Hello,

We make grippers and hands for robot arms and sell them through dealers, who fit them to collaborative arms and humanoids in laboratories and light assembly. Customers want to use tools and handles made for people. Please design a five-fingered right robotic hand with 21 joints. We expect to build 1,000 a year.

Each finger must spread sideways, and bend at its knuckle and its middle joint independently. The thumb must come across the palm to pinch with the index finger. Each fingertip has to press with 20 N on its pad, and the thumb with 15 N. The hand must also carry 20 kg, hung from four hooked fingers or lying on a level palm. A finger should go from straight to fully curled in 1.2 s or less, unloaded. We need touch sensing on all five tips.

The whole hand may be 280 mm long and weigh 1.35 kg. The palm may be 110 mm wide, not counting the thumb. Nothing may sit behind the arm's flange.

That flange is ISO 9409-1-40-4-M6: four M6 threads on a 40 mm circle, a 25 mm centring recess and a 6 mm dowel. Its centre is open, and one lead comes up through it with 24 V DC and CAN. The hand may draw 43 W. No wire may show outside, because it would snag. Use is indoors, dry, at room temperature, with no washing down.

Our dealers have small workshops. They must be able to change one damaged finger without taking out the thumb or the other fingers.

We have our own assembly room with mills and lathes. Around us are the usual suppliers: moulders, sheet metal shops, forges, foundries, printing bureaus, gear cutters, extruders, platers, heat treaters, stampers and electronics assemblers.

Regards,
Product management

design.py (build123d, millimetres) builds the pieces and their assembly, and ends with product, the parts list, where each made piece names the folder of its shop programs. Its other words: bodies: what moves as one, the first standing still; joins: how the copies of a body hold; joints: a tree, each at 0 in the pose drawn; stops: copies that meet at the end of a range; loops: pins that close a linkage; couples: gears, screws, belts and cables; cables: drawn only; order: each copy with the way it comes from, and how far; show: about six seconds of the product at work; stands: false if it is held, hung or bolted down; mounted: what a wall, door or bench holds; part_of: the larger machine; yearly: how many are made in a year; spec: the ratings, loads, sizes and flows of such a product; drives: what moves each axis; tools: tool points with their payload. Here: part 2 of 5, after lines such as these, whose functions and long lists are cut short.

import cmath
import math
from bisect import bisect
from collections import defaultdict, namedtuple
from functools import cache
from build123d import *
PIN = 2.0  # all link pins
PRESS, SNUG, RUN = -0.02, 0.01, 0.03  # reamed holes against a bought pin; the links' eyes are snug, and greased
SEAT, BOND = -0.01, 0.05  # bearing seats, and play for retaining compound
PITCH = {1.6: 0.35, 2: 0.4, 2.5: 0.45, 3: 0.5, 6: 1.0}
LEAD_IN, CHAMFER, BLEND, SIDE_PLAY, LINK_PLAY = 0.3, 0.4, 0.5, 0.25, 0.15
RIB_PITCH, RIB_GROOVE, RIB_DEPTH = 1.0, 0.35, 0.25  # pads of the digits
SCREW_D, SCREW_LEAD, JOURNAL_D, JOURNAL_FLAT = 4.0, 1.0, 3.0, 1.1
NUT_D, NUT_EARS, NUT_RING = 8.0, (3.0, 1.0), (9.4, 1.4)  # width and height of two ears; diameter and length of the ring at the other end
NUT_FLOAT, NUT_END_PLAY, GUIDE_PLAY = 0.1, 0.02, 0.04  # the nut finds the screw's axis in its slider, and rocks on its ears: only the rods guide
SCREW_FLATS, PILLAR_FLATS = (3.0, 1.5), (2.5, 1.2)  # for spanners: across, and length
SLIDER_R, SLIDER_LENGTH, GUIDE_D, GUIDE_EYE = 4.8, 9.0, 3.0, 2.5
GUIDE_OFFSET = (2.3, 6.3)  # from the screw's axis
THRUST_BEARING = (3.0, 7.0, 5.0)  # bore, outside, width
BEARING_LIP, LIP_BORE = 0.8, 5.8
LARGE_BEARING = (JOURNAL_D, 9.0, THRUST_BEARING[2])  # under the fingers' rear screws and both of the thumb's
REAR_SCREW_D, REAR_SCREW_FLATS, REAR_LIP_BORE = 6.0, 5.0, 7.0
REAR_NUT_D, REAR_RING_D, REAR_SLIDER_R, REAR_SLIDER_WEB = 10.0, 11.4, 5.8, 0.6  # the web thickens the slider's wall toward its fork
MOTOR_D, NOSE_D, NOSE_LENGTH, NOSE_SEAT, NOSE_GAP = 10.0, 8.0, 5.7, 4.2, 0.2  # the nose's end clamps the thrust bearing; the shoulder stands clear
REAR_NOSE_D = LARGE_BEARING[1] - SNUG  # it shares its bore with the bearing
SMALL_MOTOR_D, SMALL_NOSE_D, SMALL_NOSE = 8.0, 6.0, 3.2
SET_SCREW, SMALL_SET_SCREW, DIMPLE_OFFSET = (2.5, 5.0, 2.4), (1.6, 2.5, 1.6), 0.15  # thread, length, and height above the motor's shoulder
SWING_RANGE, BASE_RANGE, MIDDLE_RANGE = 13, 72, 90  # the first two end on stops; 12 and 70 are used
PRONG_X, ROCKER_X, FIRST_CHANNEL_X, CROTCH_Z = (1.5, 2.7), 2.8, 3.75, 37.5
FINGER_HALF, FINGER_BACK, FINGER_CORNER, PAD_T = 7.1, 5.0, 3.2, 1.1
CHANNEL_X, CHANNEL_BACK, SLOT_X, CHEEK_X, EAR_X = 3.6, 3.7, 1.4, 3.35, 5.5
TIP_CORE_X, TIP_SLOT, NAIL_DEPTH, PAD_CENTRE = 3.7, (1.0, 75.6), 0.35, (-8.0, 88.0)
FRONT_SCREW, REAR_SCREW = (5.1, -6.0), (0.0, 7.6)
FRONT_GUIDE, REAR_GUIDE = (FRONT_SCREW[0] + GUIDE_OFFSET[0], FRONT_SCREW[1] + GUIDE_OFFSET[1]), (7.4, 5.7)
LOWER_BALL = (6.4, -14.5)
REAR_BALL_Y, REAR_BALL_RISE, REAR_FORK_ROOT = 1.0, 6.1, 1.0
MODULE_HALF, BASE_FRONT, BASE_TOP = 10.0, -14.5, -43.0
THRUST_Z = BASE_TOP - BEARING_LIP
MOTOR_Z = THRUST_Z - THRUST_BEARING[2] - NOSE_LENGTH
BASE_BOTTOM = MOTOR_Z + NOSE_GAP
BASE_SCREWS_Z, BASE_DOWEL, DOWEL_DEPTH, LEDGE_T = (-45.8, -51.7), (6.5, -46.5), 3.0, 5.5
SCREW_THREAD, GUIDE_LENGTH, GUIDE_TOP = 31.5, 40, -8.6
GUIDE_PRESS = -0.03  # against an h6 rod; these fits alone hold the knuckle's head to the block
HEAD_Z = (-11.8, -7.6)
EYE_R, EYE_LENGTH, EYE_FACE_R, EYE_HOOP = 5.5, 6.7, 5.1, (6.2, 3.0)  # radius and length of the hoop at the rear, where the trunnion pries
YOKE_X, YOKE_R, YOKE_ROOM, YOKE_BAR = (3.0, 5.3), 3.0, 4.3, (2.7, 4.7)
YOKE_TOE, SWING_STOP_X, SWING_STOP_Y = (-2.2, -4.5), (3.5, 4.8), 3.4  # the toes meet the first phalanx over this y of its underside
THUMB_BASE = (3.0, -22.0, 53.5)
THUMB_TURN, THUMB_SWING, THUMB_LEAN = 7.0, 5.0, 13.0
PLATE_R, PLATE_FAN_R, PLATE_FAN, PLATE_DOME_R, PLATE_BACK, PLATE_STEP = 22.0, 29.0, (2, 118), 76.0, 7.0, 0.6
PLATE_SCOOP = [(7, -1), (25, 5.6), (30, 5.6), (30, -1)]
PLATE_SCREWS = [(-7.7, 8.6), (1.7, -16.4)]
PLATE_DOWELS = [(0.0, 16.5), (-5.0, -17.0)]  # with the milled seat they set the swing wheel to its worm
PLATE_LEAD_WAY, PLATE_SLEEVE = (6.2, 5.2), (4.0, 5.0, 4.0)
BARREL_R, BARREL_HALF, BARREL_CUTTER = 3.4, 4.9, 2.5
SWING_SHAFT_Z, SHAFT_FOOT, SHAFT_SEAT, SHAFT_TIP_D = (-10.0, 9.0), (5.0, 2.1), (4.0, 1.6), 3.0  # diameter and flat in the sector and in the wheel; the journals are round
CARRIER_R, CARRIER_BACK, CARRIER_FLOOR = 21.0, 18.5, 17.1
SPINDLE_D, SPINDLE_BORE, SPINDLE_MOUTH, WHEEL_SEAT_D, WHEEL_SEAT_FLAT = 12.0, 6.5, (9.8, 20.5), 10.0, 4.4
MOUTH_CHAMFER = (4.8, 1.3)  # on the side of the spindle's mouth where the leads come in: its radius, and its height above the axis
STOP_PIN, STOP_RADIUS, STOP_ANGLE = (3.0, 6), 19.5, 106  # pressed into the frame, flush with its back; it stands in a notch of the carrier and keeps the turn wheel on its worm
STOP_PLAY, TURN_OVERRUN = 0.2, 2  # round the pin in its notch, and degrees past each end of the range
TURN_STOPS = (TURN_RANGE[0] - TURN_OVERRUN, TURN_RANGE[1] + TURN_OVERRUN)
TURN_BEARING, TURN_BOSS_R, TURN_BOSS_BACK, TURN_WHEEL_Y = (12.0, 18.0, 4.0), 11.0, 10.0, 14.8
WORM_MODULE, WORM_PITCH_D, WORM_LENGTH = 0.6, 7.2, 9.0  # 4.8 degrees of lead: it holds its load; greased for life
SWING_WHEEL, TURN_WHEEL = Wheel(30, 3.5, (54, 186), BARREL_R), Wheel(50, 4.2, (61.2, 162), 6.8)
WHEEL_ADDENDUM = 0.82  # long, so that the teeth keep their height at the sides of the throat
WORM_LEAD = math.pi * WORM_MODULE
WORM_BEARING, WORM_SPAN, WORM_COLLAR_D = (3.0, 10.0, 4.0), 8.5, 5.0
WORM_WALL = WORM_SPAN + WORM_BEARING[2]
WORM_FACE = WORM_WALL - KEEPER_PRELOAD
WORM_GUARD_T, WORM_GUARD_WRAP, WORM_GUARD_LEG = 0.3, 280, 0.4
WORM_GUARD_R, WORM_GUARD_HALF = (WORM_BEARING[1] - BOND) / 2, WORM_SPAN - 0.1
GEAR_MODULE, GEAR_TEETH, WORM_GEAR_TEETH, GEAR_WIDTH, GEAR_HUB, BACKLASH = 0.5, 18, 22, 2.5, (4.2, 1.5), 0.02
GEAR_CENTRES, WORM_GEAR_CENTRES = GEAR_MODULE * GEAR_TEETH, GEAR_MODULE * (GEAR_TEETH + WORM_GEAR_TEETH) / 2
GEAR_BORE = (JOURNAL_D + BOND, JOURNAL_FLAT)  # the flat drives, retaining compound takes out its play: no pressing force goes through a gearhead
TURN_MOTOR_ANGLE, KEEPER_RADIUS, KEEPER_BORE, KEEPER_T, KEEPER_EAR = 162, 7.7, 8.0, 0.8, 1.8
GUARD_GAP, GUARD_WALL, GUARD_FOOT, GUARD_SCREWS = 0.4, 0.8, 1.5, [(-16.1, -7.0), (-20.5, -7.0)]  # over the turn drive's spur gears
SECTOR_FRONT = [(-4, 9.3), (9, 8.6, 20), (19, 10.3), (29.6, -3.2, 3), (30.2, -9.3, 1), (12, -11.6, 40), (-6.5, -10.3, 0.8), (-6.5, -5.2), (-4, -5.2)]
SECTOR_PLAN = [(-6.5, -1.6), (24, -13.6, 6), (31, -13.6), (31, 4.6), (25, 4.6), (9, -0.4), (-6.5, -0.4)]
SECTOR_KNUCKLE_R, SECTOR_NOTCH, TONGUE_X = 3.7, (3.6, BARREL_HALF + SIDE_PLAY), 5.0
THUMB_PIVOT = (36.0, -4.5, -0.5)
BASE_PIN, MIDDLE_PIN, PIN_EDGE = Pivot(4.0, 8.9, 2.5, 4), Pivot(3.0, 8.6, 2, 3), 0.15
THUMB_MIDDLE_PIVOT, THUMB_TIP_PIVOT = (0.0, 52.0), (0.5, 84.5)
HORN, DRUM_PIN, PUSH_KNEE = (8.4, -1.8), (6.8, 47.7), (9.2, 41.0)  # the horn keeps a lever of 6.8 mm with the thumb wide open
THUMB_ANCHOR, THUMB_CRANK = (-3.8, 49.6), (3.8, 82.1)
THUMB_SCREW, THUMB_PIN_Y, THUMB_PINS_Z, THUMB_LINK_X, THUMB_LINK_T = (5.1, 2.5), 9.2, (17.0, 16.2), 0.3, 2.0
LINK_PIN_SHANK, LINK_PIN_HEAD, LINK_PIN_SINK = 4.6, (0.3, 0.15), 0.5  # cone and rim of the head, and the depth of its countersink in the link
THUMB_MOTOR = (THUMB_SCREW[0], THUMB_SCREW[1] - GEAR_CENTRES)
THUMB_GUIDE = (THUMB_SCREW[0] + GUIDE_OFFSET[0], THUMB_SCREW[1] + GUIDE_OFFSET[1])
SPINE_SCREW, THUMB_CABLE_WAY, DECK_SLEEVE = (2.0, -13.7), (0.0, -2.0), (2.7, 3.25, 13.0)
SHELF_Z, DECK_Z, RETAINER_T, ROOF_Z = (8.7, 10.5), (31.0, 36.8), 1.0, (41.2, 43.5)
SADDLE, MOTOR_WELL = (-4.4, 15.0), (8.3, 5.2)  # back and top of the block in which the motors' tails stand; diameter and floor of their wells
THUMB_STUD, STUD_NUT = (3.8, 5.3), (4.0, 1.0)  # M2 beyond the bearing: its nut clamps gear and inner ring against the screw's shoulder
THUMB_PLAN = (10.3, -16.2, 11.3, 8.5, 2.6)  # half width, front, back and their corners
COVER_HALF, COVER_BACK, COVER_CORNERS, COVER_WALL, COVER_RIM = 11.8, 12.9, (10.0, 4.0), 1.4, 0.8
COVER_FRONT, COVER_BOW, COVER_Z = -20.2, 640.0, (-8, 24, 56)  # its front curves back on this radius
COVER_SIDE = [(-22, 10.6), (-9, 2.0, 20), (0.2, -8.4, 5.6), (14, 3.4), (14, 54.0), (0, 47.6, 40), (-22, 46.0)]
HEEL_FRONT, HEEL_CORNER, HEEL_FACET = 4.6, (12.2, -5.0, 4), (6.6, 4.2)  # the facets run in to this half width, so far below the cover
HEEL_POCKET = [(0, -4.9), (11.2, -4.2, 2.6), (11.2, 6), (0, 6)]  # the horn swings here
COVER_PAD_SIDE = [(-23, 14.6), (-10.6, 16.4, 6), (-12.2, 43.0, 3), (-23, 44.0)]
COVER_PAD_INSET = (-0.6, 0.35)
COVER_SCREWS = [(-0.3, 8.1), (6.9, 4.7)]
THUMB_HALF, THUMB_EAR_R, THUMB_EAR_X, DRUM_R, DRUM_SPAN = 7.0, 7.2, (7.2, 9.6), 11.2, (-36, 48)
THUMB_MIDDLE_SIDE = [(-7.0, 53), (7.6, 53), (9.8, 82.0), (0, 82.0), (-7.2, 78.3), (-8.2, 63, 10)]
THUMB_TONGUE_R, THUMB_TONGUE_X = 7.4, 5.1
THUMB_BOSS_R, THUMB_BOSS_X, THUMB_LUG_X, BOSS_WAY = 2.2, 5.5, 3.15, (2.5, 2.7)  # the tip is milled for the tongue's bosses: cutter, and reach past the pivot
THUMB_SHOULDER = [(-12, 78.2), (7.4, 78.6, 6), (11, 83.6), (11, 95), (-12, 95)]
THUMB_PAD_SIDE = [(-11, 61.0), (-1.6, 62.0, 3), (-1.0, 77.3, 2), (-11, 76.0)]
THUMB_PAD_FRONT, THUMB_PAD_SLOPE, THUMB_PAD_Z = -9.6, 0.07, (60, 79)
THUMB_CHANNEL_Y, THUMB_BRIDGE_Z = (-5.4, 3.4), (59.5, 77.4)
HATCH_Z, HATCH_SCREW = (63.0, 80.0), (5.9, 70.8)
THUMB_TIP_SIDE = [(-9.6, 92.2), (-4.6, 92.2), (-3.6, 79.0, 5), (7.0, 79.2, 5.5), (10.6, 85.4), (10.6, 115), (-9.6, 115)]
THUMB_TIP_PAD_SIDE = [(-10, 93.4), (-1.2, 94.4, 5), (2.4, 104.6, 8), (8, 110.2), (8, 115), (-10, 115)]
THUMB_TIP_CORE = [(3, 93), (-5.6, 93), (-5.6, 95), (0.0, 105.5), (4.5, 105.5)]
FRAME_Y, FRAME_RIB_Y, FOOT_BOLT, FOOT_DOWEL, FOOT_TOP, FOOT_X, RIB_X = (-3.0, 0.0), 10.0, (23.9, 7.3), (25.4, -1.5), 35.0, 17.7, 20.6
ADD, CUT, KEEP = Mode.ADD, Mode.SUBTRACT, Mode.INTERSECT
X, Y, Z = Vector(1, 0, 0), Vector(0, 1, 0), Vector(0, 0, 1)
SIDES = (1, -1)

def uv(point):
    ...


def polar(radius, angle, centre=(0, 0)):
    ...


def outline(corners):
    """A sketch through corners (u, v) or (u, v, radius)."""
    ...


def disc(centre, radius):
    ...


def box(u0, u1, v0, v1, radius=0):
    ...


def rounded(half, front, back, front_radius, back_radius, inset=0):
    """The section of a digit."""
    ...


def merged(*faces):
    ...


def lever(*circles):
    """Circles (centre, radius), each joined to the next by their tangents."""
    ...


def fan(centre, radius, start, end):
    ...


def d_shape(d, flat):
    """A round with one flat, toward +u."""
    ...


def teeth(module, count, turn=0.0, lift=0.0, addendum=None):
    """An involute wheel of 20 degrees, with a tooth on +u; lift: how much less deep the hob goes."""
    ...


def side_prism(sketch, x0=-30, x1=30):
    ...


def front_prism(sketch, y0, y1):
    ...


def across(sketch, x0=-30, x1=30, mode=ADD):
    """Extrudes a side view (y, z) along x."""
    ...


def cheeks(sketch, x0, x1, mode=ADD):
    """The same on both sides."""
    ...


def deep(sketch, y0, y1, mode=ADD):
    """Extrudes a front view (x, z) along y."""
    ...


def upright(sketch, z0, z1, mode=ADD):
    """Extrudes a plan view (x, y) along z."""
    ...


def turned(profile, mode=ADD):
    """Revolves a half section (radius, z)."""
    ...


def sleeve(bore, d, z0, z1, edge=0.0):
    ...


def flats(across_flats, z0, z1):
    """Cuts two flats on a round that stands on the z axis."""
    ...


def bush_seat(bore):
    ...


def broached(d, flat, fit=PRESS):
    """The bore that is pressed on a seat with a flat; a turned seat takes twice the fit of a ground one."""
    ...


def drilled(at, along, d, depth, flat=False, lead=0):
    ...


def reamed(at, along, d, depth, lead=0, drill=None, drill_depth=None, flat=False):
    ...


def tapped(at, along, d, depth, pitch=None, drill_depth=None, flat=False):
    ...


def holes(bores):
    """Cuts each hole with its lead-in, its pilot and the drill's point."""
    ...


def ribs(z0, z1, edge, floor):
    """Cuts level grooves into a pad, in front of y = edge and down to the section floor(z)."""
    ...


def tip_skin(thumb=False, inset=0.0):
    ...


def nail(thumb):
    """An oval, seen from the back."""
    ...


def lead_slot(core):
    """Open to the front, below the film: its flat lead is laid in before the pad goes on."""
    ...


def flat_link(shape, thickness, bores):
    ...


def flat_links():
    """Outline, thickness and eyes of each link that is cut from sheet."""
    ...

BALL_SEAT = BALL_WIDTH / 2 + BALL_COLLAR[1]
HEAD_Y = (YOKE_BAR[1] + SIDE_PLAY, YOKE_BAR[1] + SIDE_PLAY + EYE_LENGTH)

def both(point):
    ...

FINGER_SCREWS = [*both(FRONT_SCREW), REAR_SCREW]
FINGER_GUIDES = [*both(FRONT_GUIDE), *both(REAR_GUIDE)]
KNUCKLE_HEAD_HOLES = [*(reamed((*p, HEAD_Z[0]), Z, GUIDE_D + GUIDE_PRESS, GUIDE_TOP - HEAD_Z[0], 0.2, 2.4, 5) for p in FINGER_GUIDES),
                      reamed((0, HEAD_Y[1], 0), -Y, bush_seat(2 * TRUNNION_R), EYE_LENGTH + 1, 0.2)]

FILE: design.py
def knuckle_head_blank(stock=0.0):
    back = HEAD_Y[1] + stock
    plan = [(4.3, -2.2, 0.8), (9.9, -2.2, 2.4), (9.9, 7.5, 2.4), (5.2, HEAD_Y[1])]
    under_yoke = lambda x: -YOKE_R / math.cos(math.radians(SWING_RANGE)) - x * math.tan(math.radians(SWING_RANGE))
    with BuildPart() as part:
        upright(outline([(4.3, HEAD_Y[0], 1), *plan, *((-p[0], *p[1:]) for p in plan[::-1]), (-4.3, HEAD_Y[0], 1)]), *HEAD_Z)
        deep(merged(box(-5, 5, HEAD_Z[0], 0), disc((0, 0), EYE_R)), HEAD_Y[0], back)
        deep(disc((0, 0), EYE_HOOP[0]), HEAD_Y[1] - EYE_HOOP[1], back)
        deep(disc((0, 0), EYE_FACE_R), HEAD_Y[0] - stock, back)
        for s in SIDES:  # the yoke's bar lands on these at the ends of the swing
            deep(outline([*((s * x, under_yoke(x)) for x in SWING_STOP_X), *((s * x, HEAD_Z[1]) for x in SWING_STOP_X[::-1])]), SWING_STOP_Y, HEAD_Y[0])
    return part.part


def make_knuckle_head():
    with BuildPart() as part:
        add(knuckle_head_blank())
        holes(KNUCKLE_HEAD_HOLES)
    return part.part


def set_screw_hole(on_axis, out, reach, nose_d, size):
    """From a face that lies reach beside a motor's axis, through to its seat."""
    return tapped(on_axis + out * reach, -out, size[0], reach - nose_d / 2 + 3 * PITCH[size[0]])


SET_SCREW_WAYS = [(-Y, FRONT_SCREW[1] - BASE_FRONT, NOSE_D)] * 2 + [(X, MODULE_HALF, REAR_NOSE_D)]
DRIVE_BLOCK_HOLES = [
    *(drilled((*p, BASE_BOTTOM), Z, d, BASE_TOP - BASE_BOTTOM + 0.5) for p, d in zip(FINGER_SCREWS, (LIP_BORE, LIP_BORE, REAR_LIP_BORE))),
    *(reamed((*p, BASE_BOTTOM), Z, THRUST_BEARING[1], THRUST_Z - BASE_BOTTOM, drill_depth=THRUST_Z - BASE_BOTTOM, flat=True) for p in both(FRONT_SCREW)),
    *(reamed((*p, BASE_BOTTOM), Z, NOSE_D + SNUG, NOSE_SEAT + 0.3, LEAD_IN, flat=True) for p in both(FRONT_SCREW)),
    reamed((*REAR_SCREW, BASE_BOTTOM), Z, LARGE_BEARING[1], THRUST_Z - BASE_BOTTOM, LEAD_IN, drill_depth=THRUST_Z - BASE_BOTTOM, flat=True),
    *(set_screw_hole(Vector(*p, MOTOR_Z + SET_SCREW[2]), out, reach, nose_d, SET_SCREW) for p, (out, reach, nose_d) in zip(FINGER_SCREWS, SET_SCREW_WAYS)),
    *(reamed((*p, BASE_TOP), -Z, GUIDE_D + GUIDE_PRESS, BASE_TOP - GUIDE_TOP + GUIDE_LENGTH, 0.2, 2.4) for p in FINGER_GUIDES),
    *(tapped((0, BASE_FRONT, z), Y, 3, 5.3, drill_depth=6.1) for z in BASE_SCREWS_Z),
    *(reamed((x, BASE_FRONT, z), Y, PIN + PRESS, DOWEL_DEPTH + 0.2, 0.2) for x, z in both(BASE_DOWEL))]


def drive_block_blank():
    half = [(MODULE_HALF, BASE_FRONT, 1), (MODULE_HALF, 9.4, 1.5), (2, 13.2, 5)]
    with BuildPart() as part:
        upright(outline([*half, *((-p[0], *p[1:]) for p in half[::-1])]), BASE_BOTTOM, BASE_TOP)
    return part.part


def make_drive_block():
    with BuildPart() as part:
        add(drive_block_blank())
        holes(DRIVE_BLOCK_HOLES)
    return part.part


def slider_holes(*guides, nut_d=NUT_D):
    top = SLIDER_LENGTH / 2
    return [drilled((0, 0, -top), Z, nut_d + 2 * NUT_FLOAT, SLIDER_LENGTH + 0.5), *(reamed((*p, -top), Z, bush_seat(GUIDE_D), SLIDER_LENGTH + 0.5, 0.2) for p in guides)]


EAR_NOTCH, NUT_END = NUT_EARS[0] + 2 * NUT_FLOAT, SLIDER_LENGTH / 2 + NUT_END_PLAY + NUT_RING[1]


def ear_notch(end=1):
    """Across an end of a slider: the nut's ears push on its floor, and its walls keep the nut from turning."""
    across(box(-EAR_NOTCH / 2, EAR_NOTCH / 2, end * (SLIDER_LENGTH / 2 - NUT_EARS[1]), end * SLIDER_LENGTH), mode=CUT)


LUG_FACE = (LOWER_BALL[0] - FRONT_SCREW[0] - BALL_SEAT, LOWER_BALL[1] - FRONT_SCREW[1])
FRONT_SLIDER_HOLES = [*slider_holes(GUIDE_OFFSET), tapped((*LUG_FACE, 0), -X, 2, 4.6)]


def front_slider_section():
    x, y = LUG_FACE
    return merged(disc((0, 0), SLIDER_R), lever(((0, 0), GUIDE_EYE), (GUIDE_OFFSET, GUIDE_EYE)), box(x - 3.6, x, y - 2.1, 0, 0.6))


def make_front_slider():
    with BuildPart() as part:
        upright(front_slider_section(), -SLIDER_LENGTH / 2, SLIDER_LENGTH / 2)
        for end in SIDES:  # left and right ones stand opposite ways up
            ear_notch(end)
        holes(FRONT_SLIDER_HOLES)
    return part.part


REAR_EYES = both((REAR_GUIDE[0], REAR_GUIDE[1] - REAR_SCREW[1]))
REAR_FORK = (REAR_BALL_Y - REAR_SCREW[1], SLIDER_LENGTH / 2 + REAR_BALL_RISE)
REAR_SLIDER_HOLES = [*slider_holes(*REAR_EYES, nut_d=REAR_NUT_D), reamed((3.5, *REAR_FORK), -X, PIN + PRESS, 7.5)]


def rear_slider_blank(stock=0.0):
    foot, top, (y, z) = -SLIDER_LENGTH / 2 - stock, SLIDER_LENGTH / 2, REAR_FORK
    with BuildPart() as part:
        upright(merged(lever(((0, 0), REAR_SLIDER_R), ((0, -REAR_SLIDER_WEB), REAR_SLIDER_R)), lever(*((p, GUIDE_EYE) for p in REAR_EYES))), foot, top)
        across(outline([(y - 2.1, foot), (0, foot), (0, top), (y + 2, top, REAR_FORK_ROOT), (y + 2, z + 2.1, 2), (y - 2.1, z + 2.1, 2)]), -3.5, 3.5)
        across(box(y - 3, 0, top, z + 3), -PRONG_X[0], PRONG_X[0], CUT)
        upright(disc((0, 0), REAR_NUT_D / 2 + NUT_FLOAT), top, z + 3, CUT)  # the nut's way in
    return part.part


def make_rear_slider():
    with BuildPart() as part:
        add(rear_slider_blank())
        ear_notch()
        holes(REAR_SLIDER_HOLES)
    return part.part


def make_nut_ring(bore=NUT_D, d=NUT_RING[0]):  # run up to the slider, turned back 15 degrees and left to the threadlocker
    with BuildPart() as part:
        sleeve(bore, d, 0, NUT_RING[1])
    return part.part


def make_rear_nut_ring():
    return make_nut_ring(REAR_NUT_D, REAR_RING_D)


# ======== Thumb base

def make_spur_gear(count=GEAR_TEETH):
    with BuildPart() as part:
        upright(teeth(GEAR_MODULE, count), GEAR_HUB[1], GEAR_HUB[1] + GEAR_WIDTH)
        sleeve(0, GEAR_HUB[0], 0, GEAR_HUB[1])
        upright(d_shape(*GEAR_BORE), -1, 5, CUT)
    return part.part


def make_large_spur_gear():
    return make_spur_gear(WORM_GEAR_TEETH)


GEAR_LENGTH = GEAR_HUB[1] + GEAR_WIDTH
WORM_TIP_R, WORM_ROOT_R = WORM_PITCH_D / 2 + WORM_MODULE, WORM_PITCH_D / 2 - WHEEL_ADDENDUM - 0.1
WORM_GAP = WORM_LEAD / 2 + BACKLASH - (WORM_PITCH_D - 2 * WORM_ROOT_R) * math.tan(math.radians(20))  # at the root
WORM_BLANK = [(0, WORM_WALL + GEAR_LENGTH), (1.3, WORM_WALL + GEAR_LENGTH), (1.5, WORM_WALL + GEAR_LENGTH - 0.2), (1.5, WORM_SPAN), (WORM_COLLAR_D / 2, WORM_SPAN),
              (WORM_COLLAR_D / 2, WORM_LENGTH / 2), (WORM_TIP_R, WORM_LENGTH / 2), (WORM_TIP_R, -WORM_LENGTH / 2), (WORM_COLLAR_D / 2, -WORM_LENGTH / 2),
              (WORM_COLLAR_D / 2, -WORM_SPAN), (1.5, -WORM_SPAN), (1.5, 0.2 - WORM_WALL), (1.3, -WORM_WALL), (0, -WORM_WALL)]

def make_worm():
    out = WORM_TIP_R + 0.1
    mouth = WORM_GAP / 2 + (out - WORM_ROOT_R) * math.tan(math.radians(20))
    section = Plane.XZ * outline([(WORM_ROOT_R, -WORM_GAP / 2), (out, -mouth), (out, mouth), (WORM_ROOT_R, WORM_GAP / 2)])
    groove = Solid.sweep(section, Wire([Edge.make_helix(WORM_LEAD, WORM_LEAD, WORM_ROOT_R)]), is_frenet=True)
    with BuildPart() as part:
        turned(WORM_BLANK)
        for k in range(-3, 4):
            add(Pos(0, 0, (k - 0.25) * WORM_LEAD) * Rot(0, 0, 90) * groove, mode=CUT, clean=False)
        upright(box(JOURNAL_FLAT, 3, -2, 2), WORM_WALL, WORM_WALL + GEAR_LENGTH, CUT)
    return part.part


def worm_centres(wheel):
    return (WORM_MODULE * wheel.teeth + WORM_PITCH_D) / 2


def throat(z):
    """How far the worm's thread falls back from a wheel, z beside its middle."""
    return math.hypot(WORM_PITCH_D / 2, z) - WORM_PITCH_D / 2


def wheel_outline(wheel, spare=0.0):
    return merged(disc((0, 0), wheel.hub), fan((0, 0), WORM_MODULE * wheel.teeth / 2 + WHEEL_ADDENDUM + spare, *wheel.span))


def worm_wheel_rim(wheel):  # throated: the teeth wrap round the worm and touch it along a line
    twist = lambda z: math.degrees(math.atan2(2 * z, WORM_PITCH_D)) / wheel.teeth
    loft([Plane.XY.offset(z) * teeth(WORM_MODULE, wheel.teeth, twist(z), throat(z), WHEEL_ADDENDUM) for z in (-wheel.width / 2, 0, wheel.width / 2)])
    upright(wheel_outline(wheel, 1), -3, 3, KEEP)


SWING_WHEEL_BORE, TURN_WHEEL_BORE = broached(*SHAFT_SEAT), broached(WHEEL_SEAT_D, WHEEL_SEAT_FLAT, 2 * PRESS)
TURN_HUB_END = TURN_BOSS_BACK - TURN_WHEEL_Y


def make_swing_wheel():
    with BuildPart() as part:
        worm_wheel_rim(SWING_WHEEL)
        upright(d_shape(*SWING_WHEEL_BORE), -3, 3, CUT)
    return part.part


def make_turn_wheel():
    with BuildPart() as part:
        worm_wheel_rim(TURN_WHEEL)
        upright(disc((0, 0), TURN_WHEEL.hub), TURN_HUB_END, 0)
        upright(d_shape(*TURN_WHEEL_BORE), -6, 6, CUT)
    return part.part


SEAT_HALF = SWING_WHEEL.width / 2 + 0.1
SWING_SHAFT = [(0, SWING_SHAFT_Z[1]), (SHAFT_TIP_D / 2 - LEAD_IN, SWING_SHAFT_Z[1]), (SHAFT_TIP_D / 2, SWING_SHAFT_Z[1] - LEAD_IN), (SHAFT_TIP_D / 2, SEAT_HALF),
               (SHAFT_SEAT[0] / 2, SEAT_HALF), (SHAFT_SEAT[0] / 2, -SECTOR_NOTCH[1]), (SHAFT_FOOT[0] / 2, -SECTOR_NOTCH[1]),
               (SHAFT_FOOT[0] / 2, SWING_SHAFT_Z[0] + LEAD_IN), (SHAFT_FOOT[0] / 2 - LEAD_IN, SWING_SHAFT_Z[0]), (0, SWING_SHAFT_Z[0])]


def make_swing_shaft():
    with BuildPart() as part:
        turned(SWING_SHAFT)
        upright(box(SHAFT_SEAT[1], 3, -3, 3), -SEAT_HALF, SEAT_HALF, CUT)
        upright(box(SHAFT_FOOT[1], 3, -3, 3), SWING_SHAFT_Z[0], 0, CUT)
    return part.part


PLATE_SCREW_SEAT = 4.7
THUMB_PLATE_HOLES = [reamed((0, 0, -BARREL_HALF), Z, bush_seat(SHAFT_TIP_D), 2 * BARREL_HALF + 0.5), reamed((0, 0, -BARREL_HALF), Z, bush_seat(SHAFT_SEAT[0]), BARREL_HALF - 1, 0.2),
                     *(drilled((x, PLATE_SCREW_SEAT, z), Y, 2.2, PLATE_BACK - PLATE_SCREW_SEAT + 0.5) for x, z in PLATE_SCREWS),
                     *(reamed((x, PLATE_BACK, z), -Y, PIN + SNUG, 2.3, 0.2) for x, z in PLATE_DOWELS)]
BARREL_ROOM, WHEEL_SLOT = SECTOR_KNUCKLE_R + 1.3, SWING_WHEEL.width / 2 + LINK_PLAY


def thumb_plate_blank(stock=0.0):
    dome = lambda sunk: Pos(0, PLATE_DOME_R, 0) * Solid.make_sphere(PLATE_DOME_R - sunk)
    with BuildPart() as part:
        add(dome(0))
        deep(merged(disc((0, 0), PLATE_R), fan((0, 0), PLATE_FAN_R, *PLATE_FAN)), -1, PLATE_BACK + stock, KEEP)
        upright(outline(PLATE_SCOOP), -30, 30, CUT)
        add(front_prism(box(-30, 0, -30, WHEEL_SLOT), -1, PLATE_BACK) - dome(PLATE_STEP), mode=CUT)  # the step beside the wheel
        upright(disc((0, 0), BARREL_ROOM), BARREL_HALF, 9.9, CUT)  # the sector's upper knuckle
        upright(merged(disc((0, 0), BARREL_ROOM), fan((0, 0), PLATE_BACK + 0.2, 90, 200)), -11.4, -BARREL_HALF, CUT)  # its lower knuckle and tail
        deep(box(-4.4, 0, -11.4, -BARREL_HALF), 0, 10, CUT)
        for p in PLATE_SCREWS:
            deep(disc(p, 2), -1, PLATE_SCREW_SEAT, CUT)
        upright(disc((0, 0), SHAFT_FOOT[0] / 2 + 0.2), -25, -11, CUT)  # the shaft's way in
        deep(box(-10, 10, -WHEEL_SLOT, WHEEL_SLOT), -5, 10, CUT)
        for s in SIDES:
            upright(merged(disc((0, 0), BARREL_R), box(-BARREL_R, BARREL_R, 0, BARREL_ROOM)), *sorted((s * (WHEEL_SLOT - stock), s * (BARREL_HALF + stock))))
        deep(lever(((PLATE_LEAD_WAY[0], 0), 1.5), (PLATE_LEAD_WAY, (PLATE_SLEEVE[1] + BOND) / 2)), -5, 10, CUT)  # the thumb's leads
        deep(box(-WORM_WALL - GEAR_LENGTH - 0.6, -WORM_WALL, -WORM_GEAR_CENTRES, 3.6, 0.8), 6.0, 10, CUT)  # over the spur gears
    return part.part


def make_thumb_plate():
    with BuildPart() as part:
        add(thumb_plate_blank())
        for s in SIDES:  # behind the sector's knuckles
            deep(lever(*((p, BARREL_CUTTER / 2) for p in both((BARREL_R, s * (BARREL_HALF + BARREL_CUTTER / 2))))), -BARREL_ROOM, BARREL_ROOM, CUT)
        holes(THUMB_PLATE_HOLES)
    return part.part


def make_worm_keeper():  # a spring plate on the whole rim of the outer bearing: it takes the thrust and preloads the pair
    ears = both((KEEPER_RADIUS, 0))
    with BuildPart() as part:
        upright(lever((ears[0], KEEPER_EAR), ((0, 0), KEEPER_BORE / 2 + 1.5), (ears[1], KEEPER_EAR)), 0, KEEPER_T)
        holes([drilled((0, 0, KEEPER_T), -Z, KEEPER_BORE, 2), *(drilled((*p, KEEPER_T), -Z, 1.8, 2) for p in ears)])
    return part.part


def worm_box_holes(worm, motor, keeper, front):
    """From the gears' side: the seat of the worm's two bearings, the motor's seat, and the keeper's two screws. From the front: the motor's set screw."""
    at, depth = lambda p: (-WORM_FACE, *p), WORM_FACE + WORM_WALL
    return [drilled(at(worm), X, KEEPER_BORE, depth + 0.4, flat=True), reamed(at(worm), X, WORM_BEARING[1] + SEAT, depth, drill_depth=depth, flat=True),
            reamed(at(motor), X, SMALL_NOSE_D + SNUG, SMALL_NOSE + 0.5), *(tapped(at(polar(s * KEEPER_RADIUS, keeper, worm)), X, 1.6, SMALL_NOSE + 0.8) for s in SIDES),
            set_screw_hole(Vector(SMALL_NOSE - WORM_WALL - SMALL_SET_SCREW[2], *motor), -Y, motor[0] - front, SMALL_NOSE_D, SMALL_SET_SCREW)]


SWING_WORM, SWING_MOTOR, SWING_KEEPER = (worm_centres(SWING_WHEEL), 0), (worm_centres(SWING_WHEEL), -WORM_GEAR_CENTRES), 62
SPINDLE_Y = [y - THUMB_BASE[1] for y in (FRAME_Y[0], TURN_BOSS_BACK - 0.2, TURN_WHEEL_Y + TURN_WHEEL.width / 2)]  # shoulder, wheel seat, end
CARRIER_HOLES = [*worm_box_holes(SWING_WORM, SWING_MOTOR, SWING_KEEPER, PLATE_BACK), *(tapped((x, PLATE_BACK, z), Y, 2, 6.4) for x, z in PLATE_SCREWS),
                 *(reamed((x, PLATE_BACK, z), Y, PIN + PRESS, DOWEL_DEPTH + 0.2, 0.2) for x, z in PLATE_DOWELS),
                 drilled((0, PLATE_BACK, 0), Y, SPINDLE_MOUTH[0], SPINDLE_MOUTH[1] - PLATE_BACK)]  # the leads bend in here, clear of the worm


STOP_FLOOR = FRAME_Y[1] - STOP_PIN[1] - STOP_PLAY - THUMB_BASE[1]


def stop_notch():  # the pin meets its end walls
    r, out, slack = STOP_PIN[0] / 2 + STOP_PLAY, CARRIER_R + 1, math.degrees(math.asin(STOP_PLAY / STOP_RADIUS))
    last, first = (STOP_ANGLE + THUMB_TURN - turn - s * slack for turn, s in zip(TURN_STOPS, SIDES))
    rebate = (fan((0, 0), out, first, last) - disc((0, 0), STOP_RADIUS - r)).face()
    return merged(rebate, *(lever((polar(STOP_RADIUS, a), r), (polar(out, a), r)) for a in (first, last)))


def carrier_body():
    motor_z, wall = SWING_MOTOR[1], WORM_WALL + 1.6
    with BuildPart() as part:
        deep(disc((0, 0), CARRIER_R), PLATE_BACK, CARRIER_BACK)
        deep(box(-25, -WORM_FACE, -25, 25), 0, 25, CUT)
        deep(box(-WORM_SPAN + 0.4, WORM_SPAN - 0.4, -4.6, 4.6, 1.6), 0, CARRIER_FLOOR, CUT)  # worm and wheel
        deep(box(-4.4, WORM_SPAN - 0.4, 0, 13, 1.6), 0, CARRIER_FLOOR, CUT)  # loop of the leads
        deep(box(SMALL_NOSE - WORM_WALL, 25, motor_z - 4.3, motor_z + 4.3), 0, SWING_MOTOR[0] + 4.3, CUT)
        deep(outline([(wall, motor_z), (25, motor_z), (25, 5), (18.6, 5), (13.6, 13, 1.6), (4, 13), (4, 6), (wall, 6, 2)]), 0, SWING_MOTOR[0] + 4.3, CUT)  # the motor's lead
        deep(stop_notch(), STOP_FLOOR, CARRIER_BACK, CUT)
    return part.part


def make_thumb_carrier():
    (shoulder, seat, end), (radius, rise) = SPINDLE_Y, MOUTH_CHAMFER
    with BuildPart() as part:
        add(carrier_body())
        deep(disc((0, 0), TURN_WHEEL.hub), CARRIER_BACK, shoulder)
        deep(disc((0, 0), SPINDLE_D / 2), shoulder, seat)
        deep(d_shape(WHEEL_SEAT_D, WHEEL_SEAT_FLAT), seat, end)
        deep(disc((0, 0), SPINDLE_BORE / 2), CARRIER_FLOOR - 1, end, CUT)
        holes(CARRIER_HOLES)
        add(Solid.make_cone(radius, 0, radius, Plane((0, CARRIER_FLOOR, rise), z_dir=Y)), mode=CUT)
    return part.part


def make_worm_guard():  # lies in the bearings' bore, open toward the wheel: the thumb's leads slide over it and not over the worm
    inside, end = WORM_GUARD_R - WORM_GUARD_T, WORM_GUARD_WRAP / 2
    shell = (fan((0, 0), WORM_GUARD_R, -end, end) - disc((0, 0), inside)).face()
    legs = [Rot(0, 0, s * end) * box(inside, WORM_GUARD_R, 0, s * WORM_GUARD_LEG) for s in SIDES]
    with BuildPart() as part:
        across(merged(shell, *legs), -WORM_GUARD_HALF, WORM_GUARD_HALF)
    return part.part


TURN_WORM = (TURN_WHEEL_Y, -worm_centres(TURN_WHEEL))  # y, and z from the turn axis
TURN_MOTOR, TURN_KEEPER = polar(WORM_GEAR_CENTRES, TURN_MOTOR_ANGLE, TURN_WORM), 21
BRACKET_SCREWS, BRACKET_DOWELS, BRACKET_TOP, WHEEL_ROOM = both((10.3, -9.0)), both((7.0, -21.5)), -6.8, 10.0
TURN_BRACKET_HOLES = [*worm_box_holes(TURN_WORM, TURN_MOTOR, TURN_KEEPER, FRAME_Y[1]), *(tapped((x, 0, z), Y, 2, 5.8) for x, z in BRACKET_SCREWS),
                      *(reamed((x, 0, z), Y, PIN + PRESS, DOWEL_DEPTH + 0.2, 0.2) for x, z in BRACKET_DOWELS)]


def turn_bracket_blank(stock=0.0):
    (y, z), r = TURN_WORM, WORM_BEARING[1] / 2 + 0.9
    back, pocket = y - TURN_WHEEL.width / 2 - 0.5, SMALL_MOTOR_D / 2 + 0.3
    with BuildPart() as part:
        across(merged(disc(TURN_WORM, r), box(0, back, z - r + 0.8, BRACKET_TOP), box(0, y, z, z + r)), -WORM_FACE - stock, WORM_WALL + 1.8)
        across(lever((TURN_WORM, r - 0.4), (polar(KEEPER_RADIUS, TURN_KEEPER, TURN_WORM), KEEPER_EAR)), -WORM_FACE - stock, SMALL_NOSE - WORM_WALL)
        deep(merged(disc((0, 0), TURN_BOSS_R + 0.3), box(-5.5, 5.5, -TURN_BOSS_R - 0.6, 0)), -1, 25, CUT)  # round the frame's boss
        deep(box(-WHEEL_ROOM, WHEEL_ROOM, z + 3.6, 0), back, 25, CUT)  # the wheel dips in here
        deep(box(-WORM_SPAN + 0.4, WORM_SPAN - 0.4, z - 0.1, 0), back, 25, CUT)
        across(box(-10, TURN_MOTOR[0] + pocket, TURN_MOTOR[1] - pocket, TURN_MOTOR[1] + pocket, pocket - 0.1), SMALL_NOSE - WORM_WALL, 20, CUT)
    return part.part


def make_turn_bracket():
    with BuildPart() as part:
        add(turn_bracket_blank())
        holes(TURN_BRACKET_HOLES)
    return part.part


def make_gear_guard():  # keeps the leads out of the turn drive's spur gears
    round_gears = lambda room: lever(*((p, GEAR_MODULE * (count + 2) / 2 + room) for p, count in ((TURN_WORM, WORM_GEAR_TEETH), (TURN_MOTOR, GEAR_TEETH))))
    floor, rim, (x, z) = -WORM_WALL - GEAR_LENGTH - GUARD_GAP, 0.1 - WORM_WALL - GEAR_HUB[1], GUARD_SCREWS[1]
    with BuildPart() as part:
        across(round_gears(GUARD_GAP + GUARD_WALL), floor - GUARD_WALL, rim)
        fillet(part.faces().sort_by(Axis.X)[0].edges(), GUARD_WALL)
        deep(box(x - 2.2, rim, z - 5, z + 2.2, 1), FRAME_Y[1], GUARD_FOOT)
        across(round_gears(GUARD_GAP), floor, 0, CUT)
        across(box(-10, FRAME_Y[1], -40, 0), mode=CUT)
        holes([drilled((x, GUARD_FOOT, z), -Y, 1.8, GUARD_FOOT + 0.5) for x, z in GUARD_SCREWS])
    return part.part


def on_sector(point):
    """A point of the thumb's side view in the sector's front view."""
    return uv(complex(THUMB_PIVOT[0], THUMB_PIVOT[2]) + complex(*point) * cmath.rect(1, -math.radians(THUMB_LEAN)))


def through_tongue(point):
    x, z = on_sector(point)
    return x, THUMB_PIVOT[1] - TONGUE_X, z


SECTOR_LEAD_WAY = (-3.4, 3.0)  # y, z
GROOVE_STRIP = (4.0, 10.5, 1.5)  # start along the sector's slanted back, length and thickness
SECTOR_HOLES = [reamed(through_tongue((0, 0)), Y, BASE_PIN.d + PRESS, 2 * TONGUE_X + 0.5, LEAD_IN), reamed(through_tongue(HORN), Y, PIN + PRESS, 2 * TONGUE_X + 0.5),
                reamed((0, 0, SECTOR_FRONT[0][1]), -Z, SHAFT_TIP_D + PRESS, 5)]
SECTOR_BORE = broached(*SHAFT_FOOT)


def sector_lead_room():  # a groove, and the pocket where the leads come down from the motors
    y, z = SECTOR_LEAD_WAY
    return front_prism(box(6, 30, z - 1.5, z + 1.5), y - 1.8, 10) + front_prism(box(24, 30.8, z - 1.5, 8, 1), THUMB_PIVOT[1] - 3.4, 10)


def sector_blank(stock=0.0):
    middle, (a, b) = THUMB_PIVOT[1], map(Vector, (p[:2] for p in SECTOR_PLAN[:2]))
    face = Plane(a + (b - a) * (SECTOR_NOTCH[0] - a.X) / (b.X - a.X), Z, Z.cross(b - a))
    with BuildPart() as part:
        upright(merged(outline(SECTOR_PLAN), disc((0, 0), SECTOR_KNUCKLE_R)), -15, 15)
        deep(outline(SECTOR_FRONT), -20, 10, KEEP)
        rim = part.faces().filter_by(face).sort_by(SortBy.AREA)[-1].edges().sort_by(Axis.Z)
        fillet([rim[0], rim[-1]], BLEND)
        deep(lever(*(((x, 0), SECTOR_NOTCH[1] - stock) for x in (-20, SECTOR_NOTCH[0]))), -20, 10, CUT)
        add(Solid.make_cone(SECTOR_NOTCH[1] + 2.2, SECTOR_NOTCH[1] - 0.8, 3, face.offset(-1)), mode=CUT)  # chamfer round the notch
        deep(lever(((23, -2), 5.5), (on_sector((0, 0)), 4.6), (on_sector(HORN), 2.2)), middle - TONGUE_X, middle + TONGUE_X)
        deep(box(on_sector((4, 0))[0], 50, -10, 10), middle - THUMB_LINK_X - THUMB_LINK_T - LINK_PLAY, middle - THUMB_LINK_X + LINK_PLAY, CUT)
        add(sector_lead_room(), mode=CUT)
    return part.part


def make_sector():
    with BuildPart() as part:
        add(sector_blank())
        holes(SECTOR_HOLES)
        upright(d_shape(*SECTOR_BORE), -15, 0, CUT)
    return part.part


def make_groove_strip():  # closes the sector's groove over the leads, flush with its slanted back
    (x, y), (x1, y1), z = SECTOR_PLAN[5], SECTOR_PLAN[4], SECTOR_LEAD_WAY[1]
    start, length, thickness = GROOVE_STRIP
    slant = math.degrees(math.atan2(y1 - y, x1 - x))
    with BuildPart() as part:
        upright(Pos(x, y, 0) * Rot(0, 0, slant) * box(start, start + length, -thickness, 0), z - 1.5 + BOND / 2, z + 1.5 - BOND / 2)
    return part.part


# ======== Thumb

def thumb_plan(notch=6.8):
    """The outline of the thumb's frame, with the notch that its two links pass."""
    return (rounded(*THUMB_PLAN) - box(-3.2, 3.2, notch, 15, 1.3)).face()


def pivot_holes(pin):
    return [tapped((0, 0, s * pin.half), -Z * s, pin.thread, pin.screw + 0.7) for s in SIDES]


def pivot_pin(pin):
    with BuildPart() as part:
        sleeve(0, pin.d, -pin.half, pin.half, PIN_EDGE)
        holes(pivot_holes(pin))
    return part.part


def make_base_pivot_pin():
    return pivot_pin(BASE_PIN)


def make_middle_pivot_pin():
    return pivot_pin(MIDDLE_PIN)


PILLAR_TAP = 4.7
THUMB_FRAME_HOLES = [reamed((THUMB_PLAN[0], 0, 0), -X, bush_seat(BASE_PIN.d), 21),
                     *(drilled((s * THUMB_PLAN[0], 0, 0), -X * s, 6.0, THUMB_PLAN[0] - BASE_PIN.half + SIDE_PLAY, flat=True) for s in SIDES),
                     *(drilled((*p, SADDLE[1]), -Z, MOTOR_WELL[0], SADDLE[1] - MOTOR_WELL[1], flat=True) for p in both(THUMB_MOTOR)),
                     *(tapped((s * THUMB_PLAN[0], *p), -X * s, 1.6, 2.8, drill_depth=3.4) for s in SIDES for p in COVER_SCREWS),
                     *(tapped((*p, DECK_Z[0]), -Z, 2, 4.4) for p in both(SPINE_SCREW)),
                     *(tapped((*p, SHELF_Z[1]), -Z, 2, PILLAR_TAP, drill_depth=PILLAR_TAP + 0.6) for p in both(THUMB_GUIDE))]


def thumb_frame_blank():
    with BuildPart() as part:
        upright(thumb_plan(4.0), *SHELF_Z)
        upright((thumb_plan() & box(-5.2, 5.2, -20, THUMB_MOTOR[1] - 4.4)).face(), SHELF_Z[1], DECK_Z[0])
        upright((thumb_plan() & box(-15, 15, -20, SADDLE[0])).face(), SHELF_Z[1], SADDLE[1])
        cheeks(outline([(-10, SHELF_Z[0]), (-2.4, -4.4, 4), (3.6, -4.4, 4), (6.2, 2.2, 1), (THUMB_PLAN[2], 2.8), (THUMB_PLAN[2], SHELF_Z[0])]), TONGUE_X + 0.2, THUMB_PLAN[0])
        upright(rounded(*THUMB_PLAN), -10, 40, KEEP)
        upright(box(-1.6, 1.6, -10, 0, 1), 0, SADDLE[1], CUT)  # leads
    return part.part


def make_thumb_frame():
    with BuildPart() as part:
        add(thumb_frame_blank())
        holes(THUMB_FRAME_HOLES)
    return part.part


def tie_holes(z, depth):
    """For the four screws that tie head, retainer and deck to the frame."""
    return [*(drilled((*p, z), -Z, 2.2, depth) for p in both(SPINE_SCREW)), *(drilled((*p, z), -Z, 1.8, depth) for p in both(THUMB_GUIDE))]


def sleeve_hole(z, along, depth):
    return drilled((*THUMB_CABLE_WAY, z), along, DECK_SLEEVE[1] + BOND, depth)


THUMB_DECK_HOLES = [*tie_holes(DECK_Z[1], 6.3), sleeve_hole(DECK_Z[1], -Z, 6.3),
                    *(drilled((*p, DECK_Z[1]), -Z, LIP_BORE, 6.3) for p in both(THUMB_SCREW)),
                    *(reamed((*p, DECK_Z[1]), -Z, LARGE_BEARING[1], LARGE_BEARING[2], 0.2, drill_depth=LARGE_BEARING[2], flat=True) for p in both(THUMB_SCREW)),
                    *(reamed((*p, DECK_Z[1]), -Z, SMALL_NOSE_D + SNUG, SMALL_NOSE + 0.5, drill_depth=6.3) for p in both(THUMB_MOTOR)),
                    *(set_screw_hole(Vector(*p, DECK_Z[1] - SMALL_NOSE + SMALL_SET_SCREW[2]), X * s, THUMB_PLAN[0] - THUMB_MOTOR[0], SMALL_NOSE_D, SMALL_SET_SCREW) for p, s in zip(both(THUMB_MOTOR), SIDES)),
                    *(drilled((*p, DECK_Z[0]), Z, SMALL_MOTOR_D + 0.2, DECK_Z[1] - DECK_Z[0] - SMALL_NOSE, flat=True) for p in both(THUMB_MOTOR))]


def thumb_deck_blank():
    with BuildPart() as part:
        upright(thumb_plan(), *DECK_Z)
    return part.part


def make_thumb_deck():
    with BuildPart() as part:
        add(thumb_deck_blank())
        holes(THUMB_DECK_HOLES)
    return part.part


def make_bearing_retainer():
    with BuildPart() as part:
        upright(thumb_plan(), 0, RETAINER_T)
        holes([*tie_holes(RETAINER_T, 2), sleeve_hole(RETAINER_T, -Z, 2), *(drilled((*p, RETAINER_T), -Z, LIP_BORE, 2) for p in (*both(THUMB_SCREW), *both(THUMB_MOTOR)))])
    return part.part


THUMB_HEAD_HOLES = [*tie_holes(ROOF_Z[1], 6.5), sleeve_hole(ROOF_Z[0], Z, ROOF_Z[1] - ROOF_Z[0] + 0.1), reamed((THUMB_EAR_X[1], *THUMB_MIDDLE_PIVOT), -X, bush_seat(MIDDLE_PIN.d), 20),
                    *(drilled((s * THUMB_EAR_X[1], *THUMB_MIDDLE_PIVOT), -X * s, 4.2, THUMB_EAR_X[1] - MIDDLE_PIN.half + 0.1, flat=True) for s in SIDES),
                    reamed((-THUMB_EAR_X[1], *THUMB_ANCHOR), X, PIN + PRESS, THUMB_EAR_X[1] + CHEEK_X + 0.5)]  # through the far ear


def thumb_head_blank():
    z, r = THUMB_MIDDLE_PIVOT[1], THUMB_EAR_R
    with BuildPart() as part:
        upright(thumb_plan(4.4), DECK_Z[1] + RETAINER_T, ROOF_Z[1])
        upright(merged(box(-12, 12, -10.8, 6.3), *(disc(p, 5.25) for p in (*both(THUMB_MOTOR), *both(THUMB_SCREW)))), 30, ROOF_Z[0], CUT)  # over the gears
        for p in both(THUMB_SCREW):
            upright(disc(p, 2.7), ROOF_Z[0], DECK_Z[1] + THUMB_STUD[1] + 0.3, CUT)  # over the screws' nuts
        cheeks(merged(disc(THUMB_MIDDLE_PIVOT, r), outline([(-r - 1.2, ROOF_Z[1]), (3.5, ROOF_Z[1]), (3.5, z), (0.1 - r, z + 1)])) - disc(DRUM_PIN, 1.3), *THUMB_EAR_X)
        lug = outline([(-7.4, ROOF_Z[1]), (-1.6, ROOF_Z[1]), (-1.6, THUMB_ANCHOR[1] + 2.2, 2.1), (-5.8, THUMB_ANCHOR[1] + 2.2, 2.1)])
        cheeks(lug, THUMB_LINK_T / 2 + LINK_PLAY, CHEEK_X)  # anchor of the tip link
    return part.part


def make_thumb_head():
    with BuildPart() as part:
        add(thumb_head_blank())
        holes(THUMB_HEAD_HOLES)
    return part.part


PILLAR_LENGTH = DECK_Z[0] - SHELF_Z[1]
PILLAR = [(0, PILLAR_LENGTH), (1.3, PILLAR_LENGTH), (1.5, PILLAR_LENGTH - 0.2), (1.5, 0), (0.72, 0), (0.72, -1.5), (1, -1.5), (1, -3.75), (0.75, -4), (0, -4)]
PILLAR_HOLE = tapped((0, 0, PILLAR_LENGTH), -Z, 1.6, 4.2)


def make_guide_pillar():
    with BuildPart() as part:
        turned(PILLAR)
        flats(PILLAR_FLATS[0], 0, PILLAR_FLATS[1])
        holes([PILLAR_HOLE])
    return part.part


THUMB_LUG = (THUMB_LINK_X + THUMB_LINK_T + 0.2 - THUMB_SCREW[0], THUMB_PIN_Y - THUMB_SCREW[1])
THUMB_SLIDER_HOLES = [reamed((*THUMB_LUG, 0), X, PIN + PRESS, 3.2, drill_depth=3.9), *slider_holes(GUIDE_OFFSET)]


def thumb_slider_section():
    return merged(disc((0, 0), SLIDER_R), lever(((0, 0), GUIDE_EYE), (GUIDE_OFFSET, GUIDE_EYE)), box(THUMB_LUG[0], GUIDE_OFFSET[0], 0, THUMB_LUG[1] + 1.85, 0.5))


def make_thumb_slider():
    with BuildPart() as part:
        upright(thumb_slider_section(), -SLIDER_LENGTH / 2, SLIDER_LENGTH / 2)
        ear_notch()
        holes(THUMB_SLIDER_HOLES)
    return part.part


LINK_PIN = [(0, -LINK_PIN_SHANK), (PIN / 2 - PIN_EDGE, -LINK_PIN_SHANK), (PIN / 2, PIN_EDGE - LINK_PIN_SHANK), (PIN / 2, 0),
            (PIN / 2 + LINK_PIN_HEAD[0], LINK_PIN_HEAD[0]), (PIN / 2 + LINK_PIN_HEAD[0], sum(LINK_PIN_HEAD)), (0, sum(LINK_PIN_HEAD))]


def make_link_pin():  # pressed into a slider over a shim, which leaves the link its end play; the head keeps the link on
    with BuildPart() as part:
        turned(LINK_PIN)
    return part.part


def make_thumb_base_link():
    return flat_link(*flat_links()["thumb base link"])


def make_thumb_push_link():
    return flat_link(*flat_links()["thumb push link"])


def make_thumb_tip_link():
    return flat_link(*flat_links()["thumb tip link"])

def cover_section(z, inset):
    return rounded(COVER_HALF, COVER_FRONT + (z - COVER_Z[0]) ** 2 / (2 * COVER_BOW), COVER_BACK, *COVER_CORNERS, inset)


@cache
def cover_skin(inset=0.0):
    return Solid.make_loft([(Plane.XY.offset(z) * cover_section(z, inset)).outer_wire() for z in COVER_Z])


COVER_SEAT_X = COVER_HALF - 0.6
THUMB_COVER_HOLES = [b for s in SIDES for b in (
    drilled((s * COVER_HALF, 0, 0), -X * s, 5.4, 2),
    *(drilled((s * COVER_HALF, *p), -X * s, 3.2, COVER_HALF - COVER_SEAT_X, flat=True) for p in COVER_SCREWS),
    *(drilled((s * COVER_HALF, *p), -X * s, 1.7, 2) for p in COVER_SCREWS))]


def thumb_cover_blank():
    with BuildPart() as part:
        add(cover_skin())
        across(outline(COVER_SIDE), mode=KEEP)
        fillet([e for e in part.edges() if e.bounding_box().min.Z > COVER_SIDE[-1][1] - 1 and e.bounding_box().size.X < 2 * COVER_HALF - 1], COVER_RIM)
        add(cover_skin(COVER_WALL), mode=CUT)
        add(side_prism(outline(COVER_PAD_SIDE)) - cover_skin(COVER_PAD_INSET[1]), mode=CUT)
    return part.part


def make_thumb_cover():
    with BuildPart() as part:
        add(thumb_cover_blank())
        holes(THUMB_COVER_HOLES)
    return part.part


def heel_plane():
    """The cover's slanted lower rim; its z runs up the slant, and its y points out of the thumb."""
    low, high = (Vector(0, *p[:2]) for p in COVER_SIDE[2:4])
    return Plane(low + (high - low) * (HEEL_FRONT - low.Y) / (high.Y - low.Y), X, high - low)


def make_thumb_heel():  # a piece of its own, since the cover goes on over the tip
    (_, y, z), (half, drop) = heel_plane().origin, HEEL_FACET
    with BuildPart() as part:
        add(cover_skin())
        across(outline([(y, z), (y + 0.8, z - 1), HEEL_CORNER, COVER_SIDE[3]]), mode=KEEP)
        for s in SIDES:
            extrude(heel_plane() * outline([(s * (2 * COVER_HALF - half), 0.6 - drop), (s * half, 0.6 + drop), (s * 20, 0.6 + drop)]), 20, both=True, mode=CUT)
        across(outline(HEEL_POCKET), -TONGUE_X - 0.4, TONGUE_X + 0.4, CUT)
    return part.part


def make_thumb_cover_pad():
    outer, inner = COVER_PAD_INSET
    with BuildPart() as part:
        add(cover_skin(outer))
        across(outline(COVER_PAD_SIDE), mode=KEEP)
        add(cover_skin(inner), mode=CUT)
        ribs(17.6, 42, -13.2, lambda z: cover_section(z, outer + RIB_DEPTH))
    return part.part


HATCH_SEAT_X = 5.0
THUMB_MIDDLE_HOLES = [reamed((-THUMB_HALF, *THUMB_MIDDLE_PIVOT), X, MIDDLE_PIN.d + PRESS, 2 * THUMB_HALF + 0.5, LEAD_IN),
                      reamed((-THUMB_HALF, *DRUM_PIN), X, PIN + PRESS, 2 * THUMB_HALF + 0.5), reamed((-6, *THUMB_TIP_PIVOT), X, bush_seat(PIN), 12),
                      drilled((-THUMB_HALF, *THUMB_ANCHOR), X, 2.2, 4),  # lets the anchor pin in
                      *(drilled((s * THUMB_HALF, *HATCH_SCREW), -X * s, 3.6, THUMB_HALF - HATCH_SEAT_X, flat=True) for s in SIDES),
                      *(drilled((s * THUMB_HALF, *HATCH_SCREW), -X * s, 1.7, 4) for s in SIDES)]


def thumb_pad_section(z, inset):
    return rounded(THUMB_HALF + 0.4, THUMB_PAD_FRONT + (z - THUMB_PAD_Z[0]) * THUMB_PAD_SLOPE, 10, 5.0, 0, inset)


def thumb_pad_skin(inset=0.0):
    low, high = THUMB_PAD_Z
    return Solid.extrude(Plane.XY.offset(low) * thumb_pad_section(low, inset), Vector(0, THUMB_PAD_SLOPE, 1) * (high - low))


def thumb_middle_shank():
    (_, z0), (back0, _), (back1, z1) = THUMB_MIDDLE_SIDE[:3]
    return Solid.make_loft([(Plane.XY.offset(z) * rounded(THUMB_HALF, -8.4, back, 4.5, 3.0)).outer_wire() for z, back in ((z0, back0), (z1, back1))], ruled=True)


def thumb_middle_blank(stock=0.0):
    y, z = THUMB_MIDDLE_PIVOT
    drum = outline([(-THUMB_HALF, 0), (THUMB_HALF, 0), (THUMB_HALF, DRUM_R, 2), (-THUMB_HALF, DRUM_R, 2)])
    with BuildPart() as part:
        add(thumb_middle_shank())
        across(outline([THUMB_MIDDLE_SIDE[0], (12, 53), (12, 82), *THUMB_MIDDLE_SIDE[3:]]), mode=KEEP)
        across(disc(THUMB_MIDDLE_PIVOT, THUMB_EAR_R), -THUMB_HALF, THUMB_HALF)
        revolve(Pos(0, y, z) * Rot(DRUM_SPAN[0], 0, 0) * drum, Axis((0, y, z), X), DRUM_SPAN[1] - DRUM_SPAN[0])
        across(disc(DRUM_PIN, 1.9), -THUMB_HALF, THUMB_HALF)
        cheeks(outline(THUMB_SHOULDER), THUMB_TONGUE_X, 10, CUT)
        across(disc(THUMB_TIP_PIVOT, THUMB_TONGUE_R), -THUMB_TONGUE_X, THUMB_TONGUE_X)
        across(disc(THUMB_TIP_PIVOT, THUMB_BOSS_R), -THUMB_BOSS_X - stock, THUMB_BOSS_X + stock)
        add(side_prism(outline(THUMB_PAD_SIDE)) - thumb_pad_skin(PAD_T + 0.3), mode=CUT)
        (front, back), (low, high) = THUMB_CHANNEL_Y, THUMB_BRIDGE_Z
        channel = [(-10, 40), (back, 40), (back, HATCH_Z[0]), (12, HATCH_Z[0]), (12, 95), (-10, 95), (-10, high), (front, high), (front, low), (-10, low)]
        across(outline(channel), -CHANNEL_X, CHANNEL_X, CUT)
        across(box(0, 12, 40, DRUM_PIN[1] + 2.4), -THUMB_LINK_X - THUMB_LINK_T - LINK_PLAY, LINK_PLAY - THUMB_LINK_X, CUT)
    return part.part


def make_thumb_middle():
    with BuildPart() as part:
        add(thumb_middle_blank())
        holes(THUMB_MIDDLE_HOLES)
    return part.part


HATCH_HALF = CHANNEL_X - 0.05
THUMB_HATCH_HOLES = [tapped((HATCH_HALF, *HATCH_SCREW), -X, 1.6, 2 * HATCH_HALF + 0.8)]


def thumb_hatch_blank():
    (back0, z0), (back1, z1) = THUMB_MIDDLE_SIDE[1:3]
    low, high = HATCH_Z[0] + 0.1, HATCH_Z[1]
    back = lambda z: (back0 + (back1 - back0) * (z - z0) / (z1 - z0), z)
    with BuildPart() as part:
        across(outline([back(low), back(high), (7.8, high), (7.4, 75.5, 2), (4.0, 72.6, 1), (4.0, low)]), -HATCH_HALF, HATCH_HALF)
    return part.part


def make_thumb_hatch():
    with BuildPart() as part:
        add(thumb_hatch_blank())
        holes(THUMB_HATCH_HOLES)
    return part.part


THUMB_TIP_HOLES = [reamed((-7.5, *p), X, PIN + PRESS, 7.8 + THUMB_LUG_X) for p in (THUMB_TIP_PIVOT, THUMB_CRANK)]  # from the far side


def thumb_tip_blank():
    y, z = THUMB_TIP_PIVOT
    room = THUMB_TONGUE_R + 0.3
    with BuildPart() as part:
        add(tip_skin(True))
        across(outline(THUMB_TIP_SIDE), mode=KEEP)
        across(outline(THUMB_TIP_PAD_SIDE), mode=CUT)
        add(nail(True) - tip_skin(True, NAIL_DEPTH), mode=CUT)
        across(outline(THUMB_TIP_CORE), -TIP_CORE_X, TIP_CORE_X)
        across(outline([(-12, 70), (12, 70), (12, z - 0.6), (y + room, z - 0.6), (y + room, z + room, room), (-12, z + room)]), -THUMB_TONGUE_X - SIDE_PLAY, THUMB_TONGUE_X + SIDE_PLAY, CUT)
        add(lead_slot(THUMB_TIP_CORE), mode=CUT)
        lug = merged(lever(((y + 0.6, z + room), 3.2), (THUMB_TIP_PIVOT, 2.4), (THUMB_CRANK, 2.2)), box(y, THUMB_CRANK[0] + 2.2, THUMB_CRANK[1], z + room))
        cheeks(lug, THUMB_LINK_T / 2 + LINK_PLAY, THUMB_LUG_X)
    return part.part


def make_thumb_tip():
    (y, z), (cutter, reach) = THUMB_TIP_PIVOT, BOSS_WAY
    with BuildPart() as part:
        add(thumb_tip_blank())
        for s in SIDES:
            upright(lever(*(((s * (THUMB_BOSS_X + SIDE_PLAY - cutter / 2), end), cutter / 2) for end in (-12, y + reach))), 70, z + reach, CUT)
        holes(THUMB_TIP_HOLES)
    return part.part


def make_thumb_middle_pad():
    with BuildPart() as part:
        add(thumb_pad_skin())
        across(outline(THUMB_PAD_SIDE), mode=KEEP)
        add(thumb_pad_skin(PAD_T + 0.3), mode=CUT)
        ribs(63.2, 75.5, -2.6, lambda z: thumb_pad_section(z, RIB_DEPTH))
    return part.part
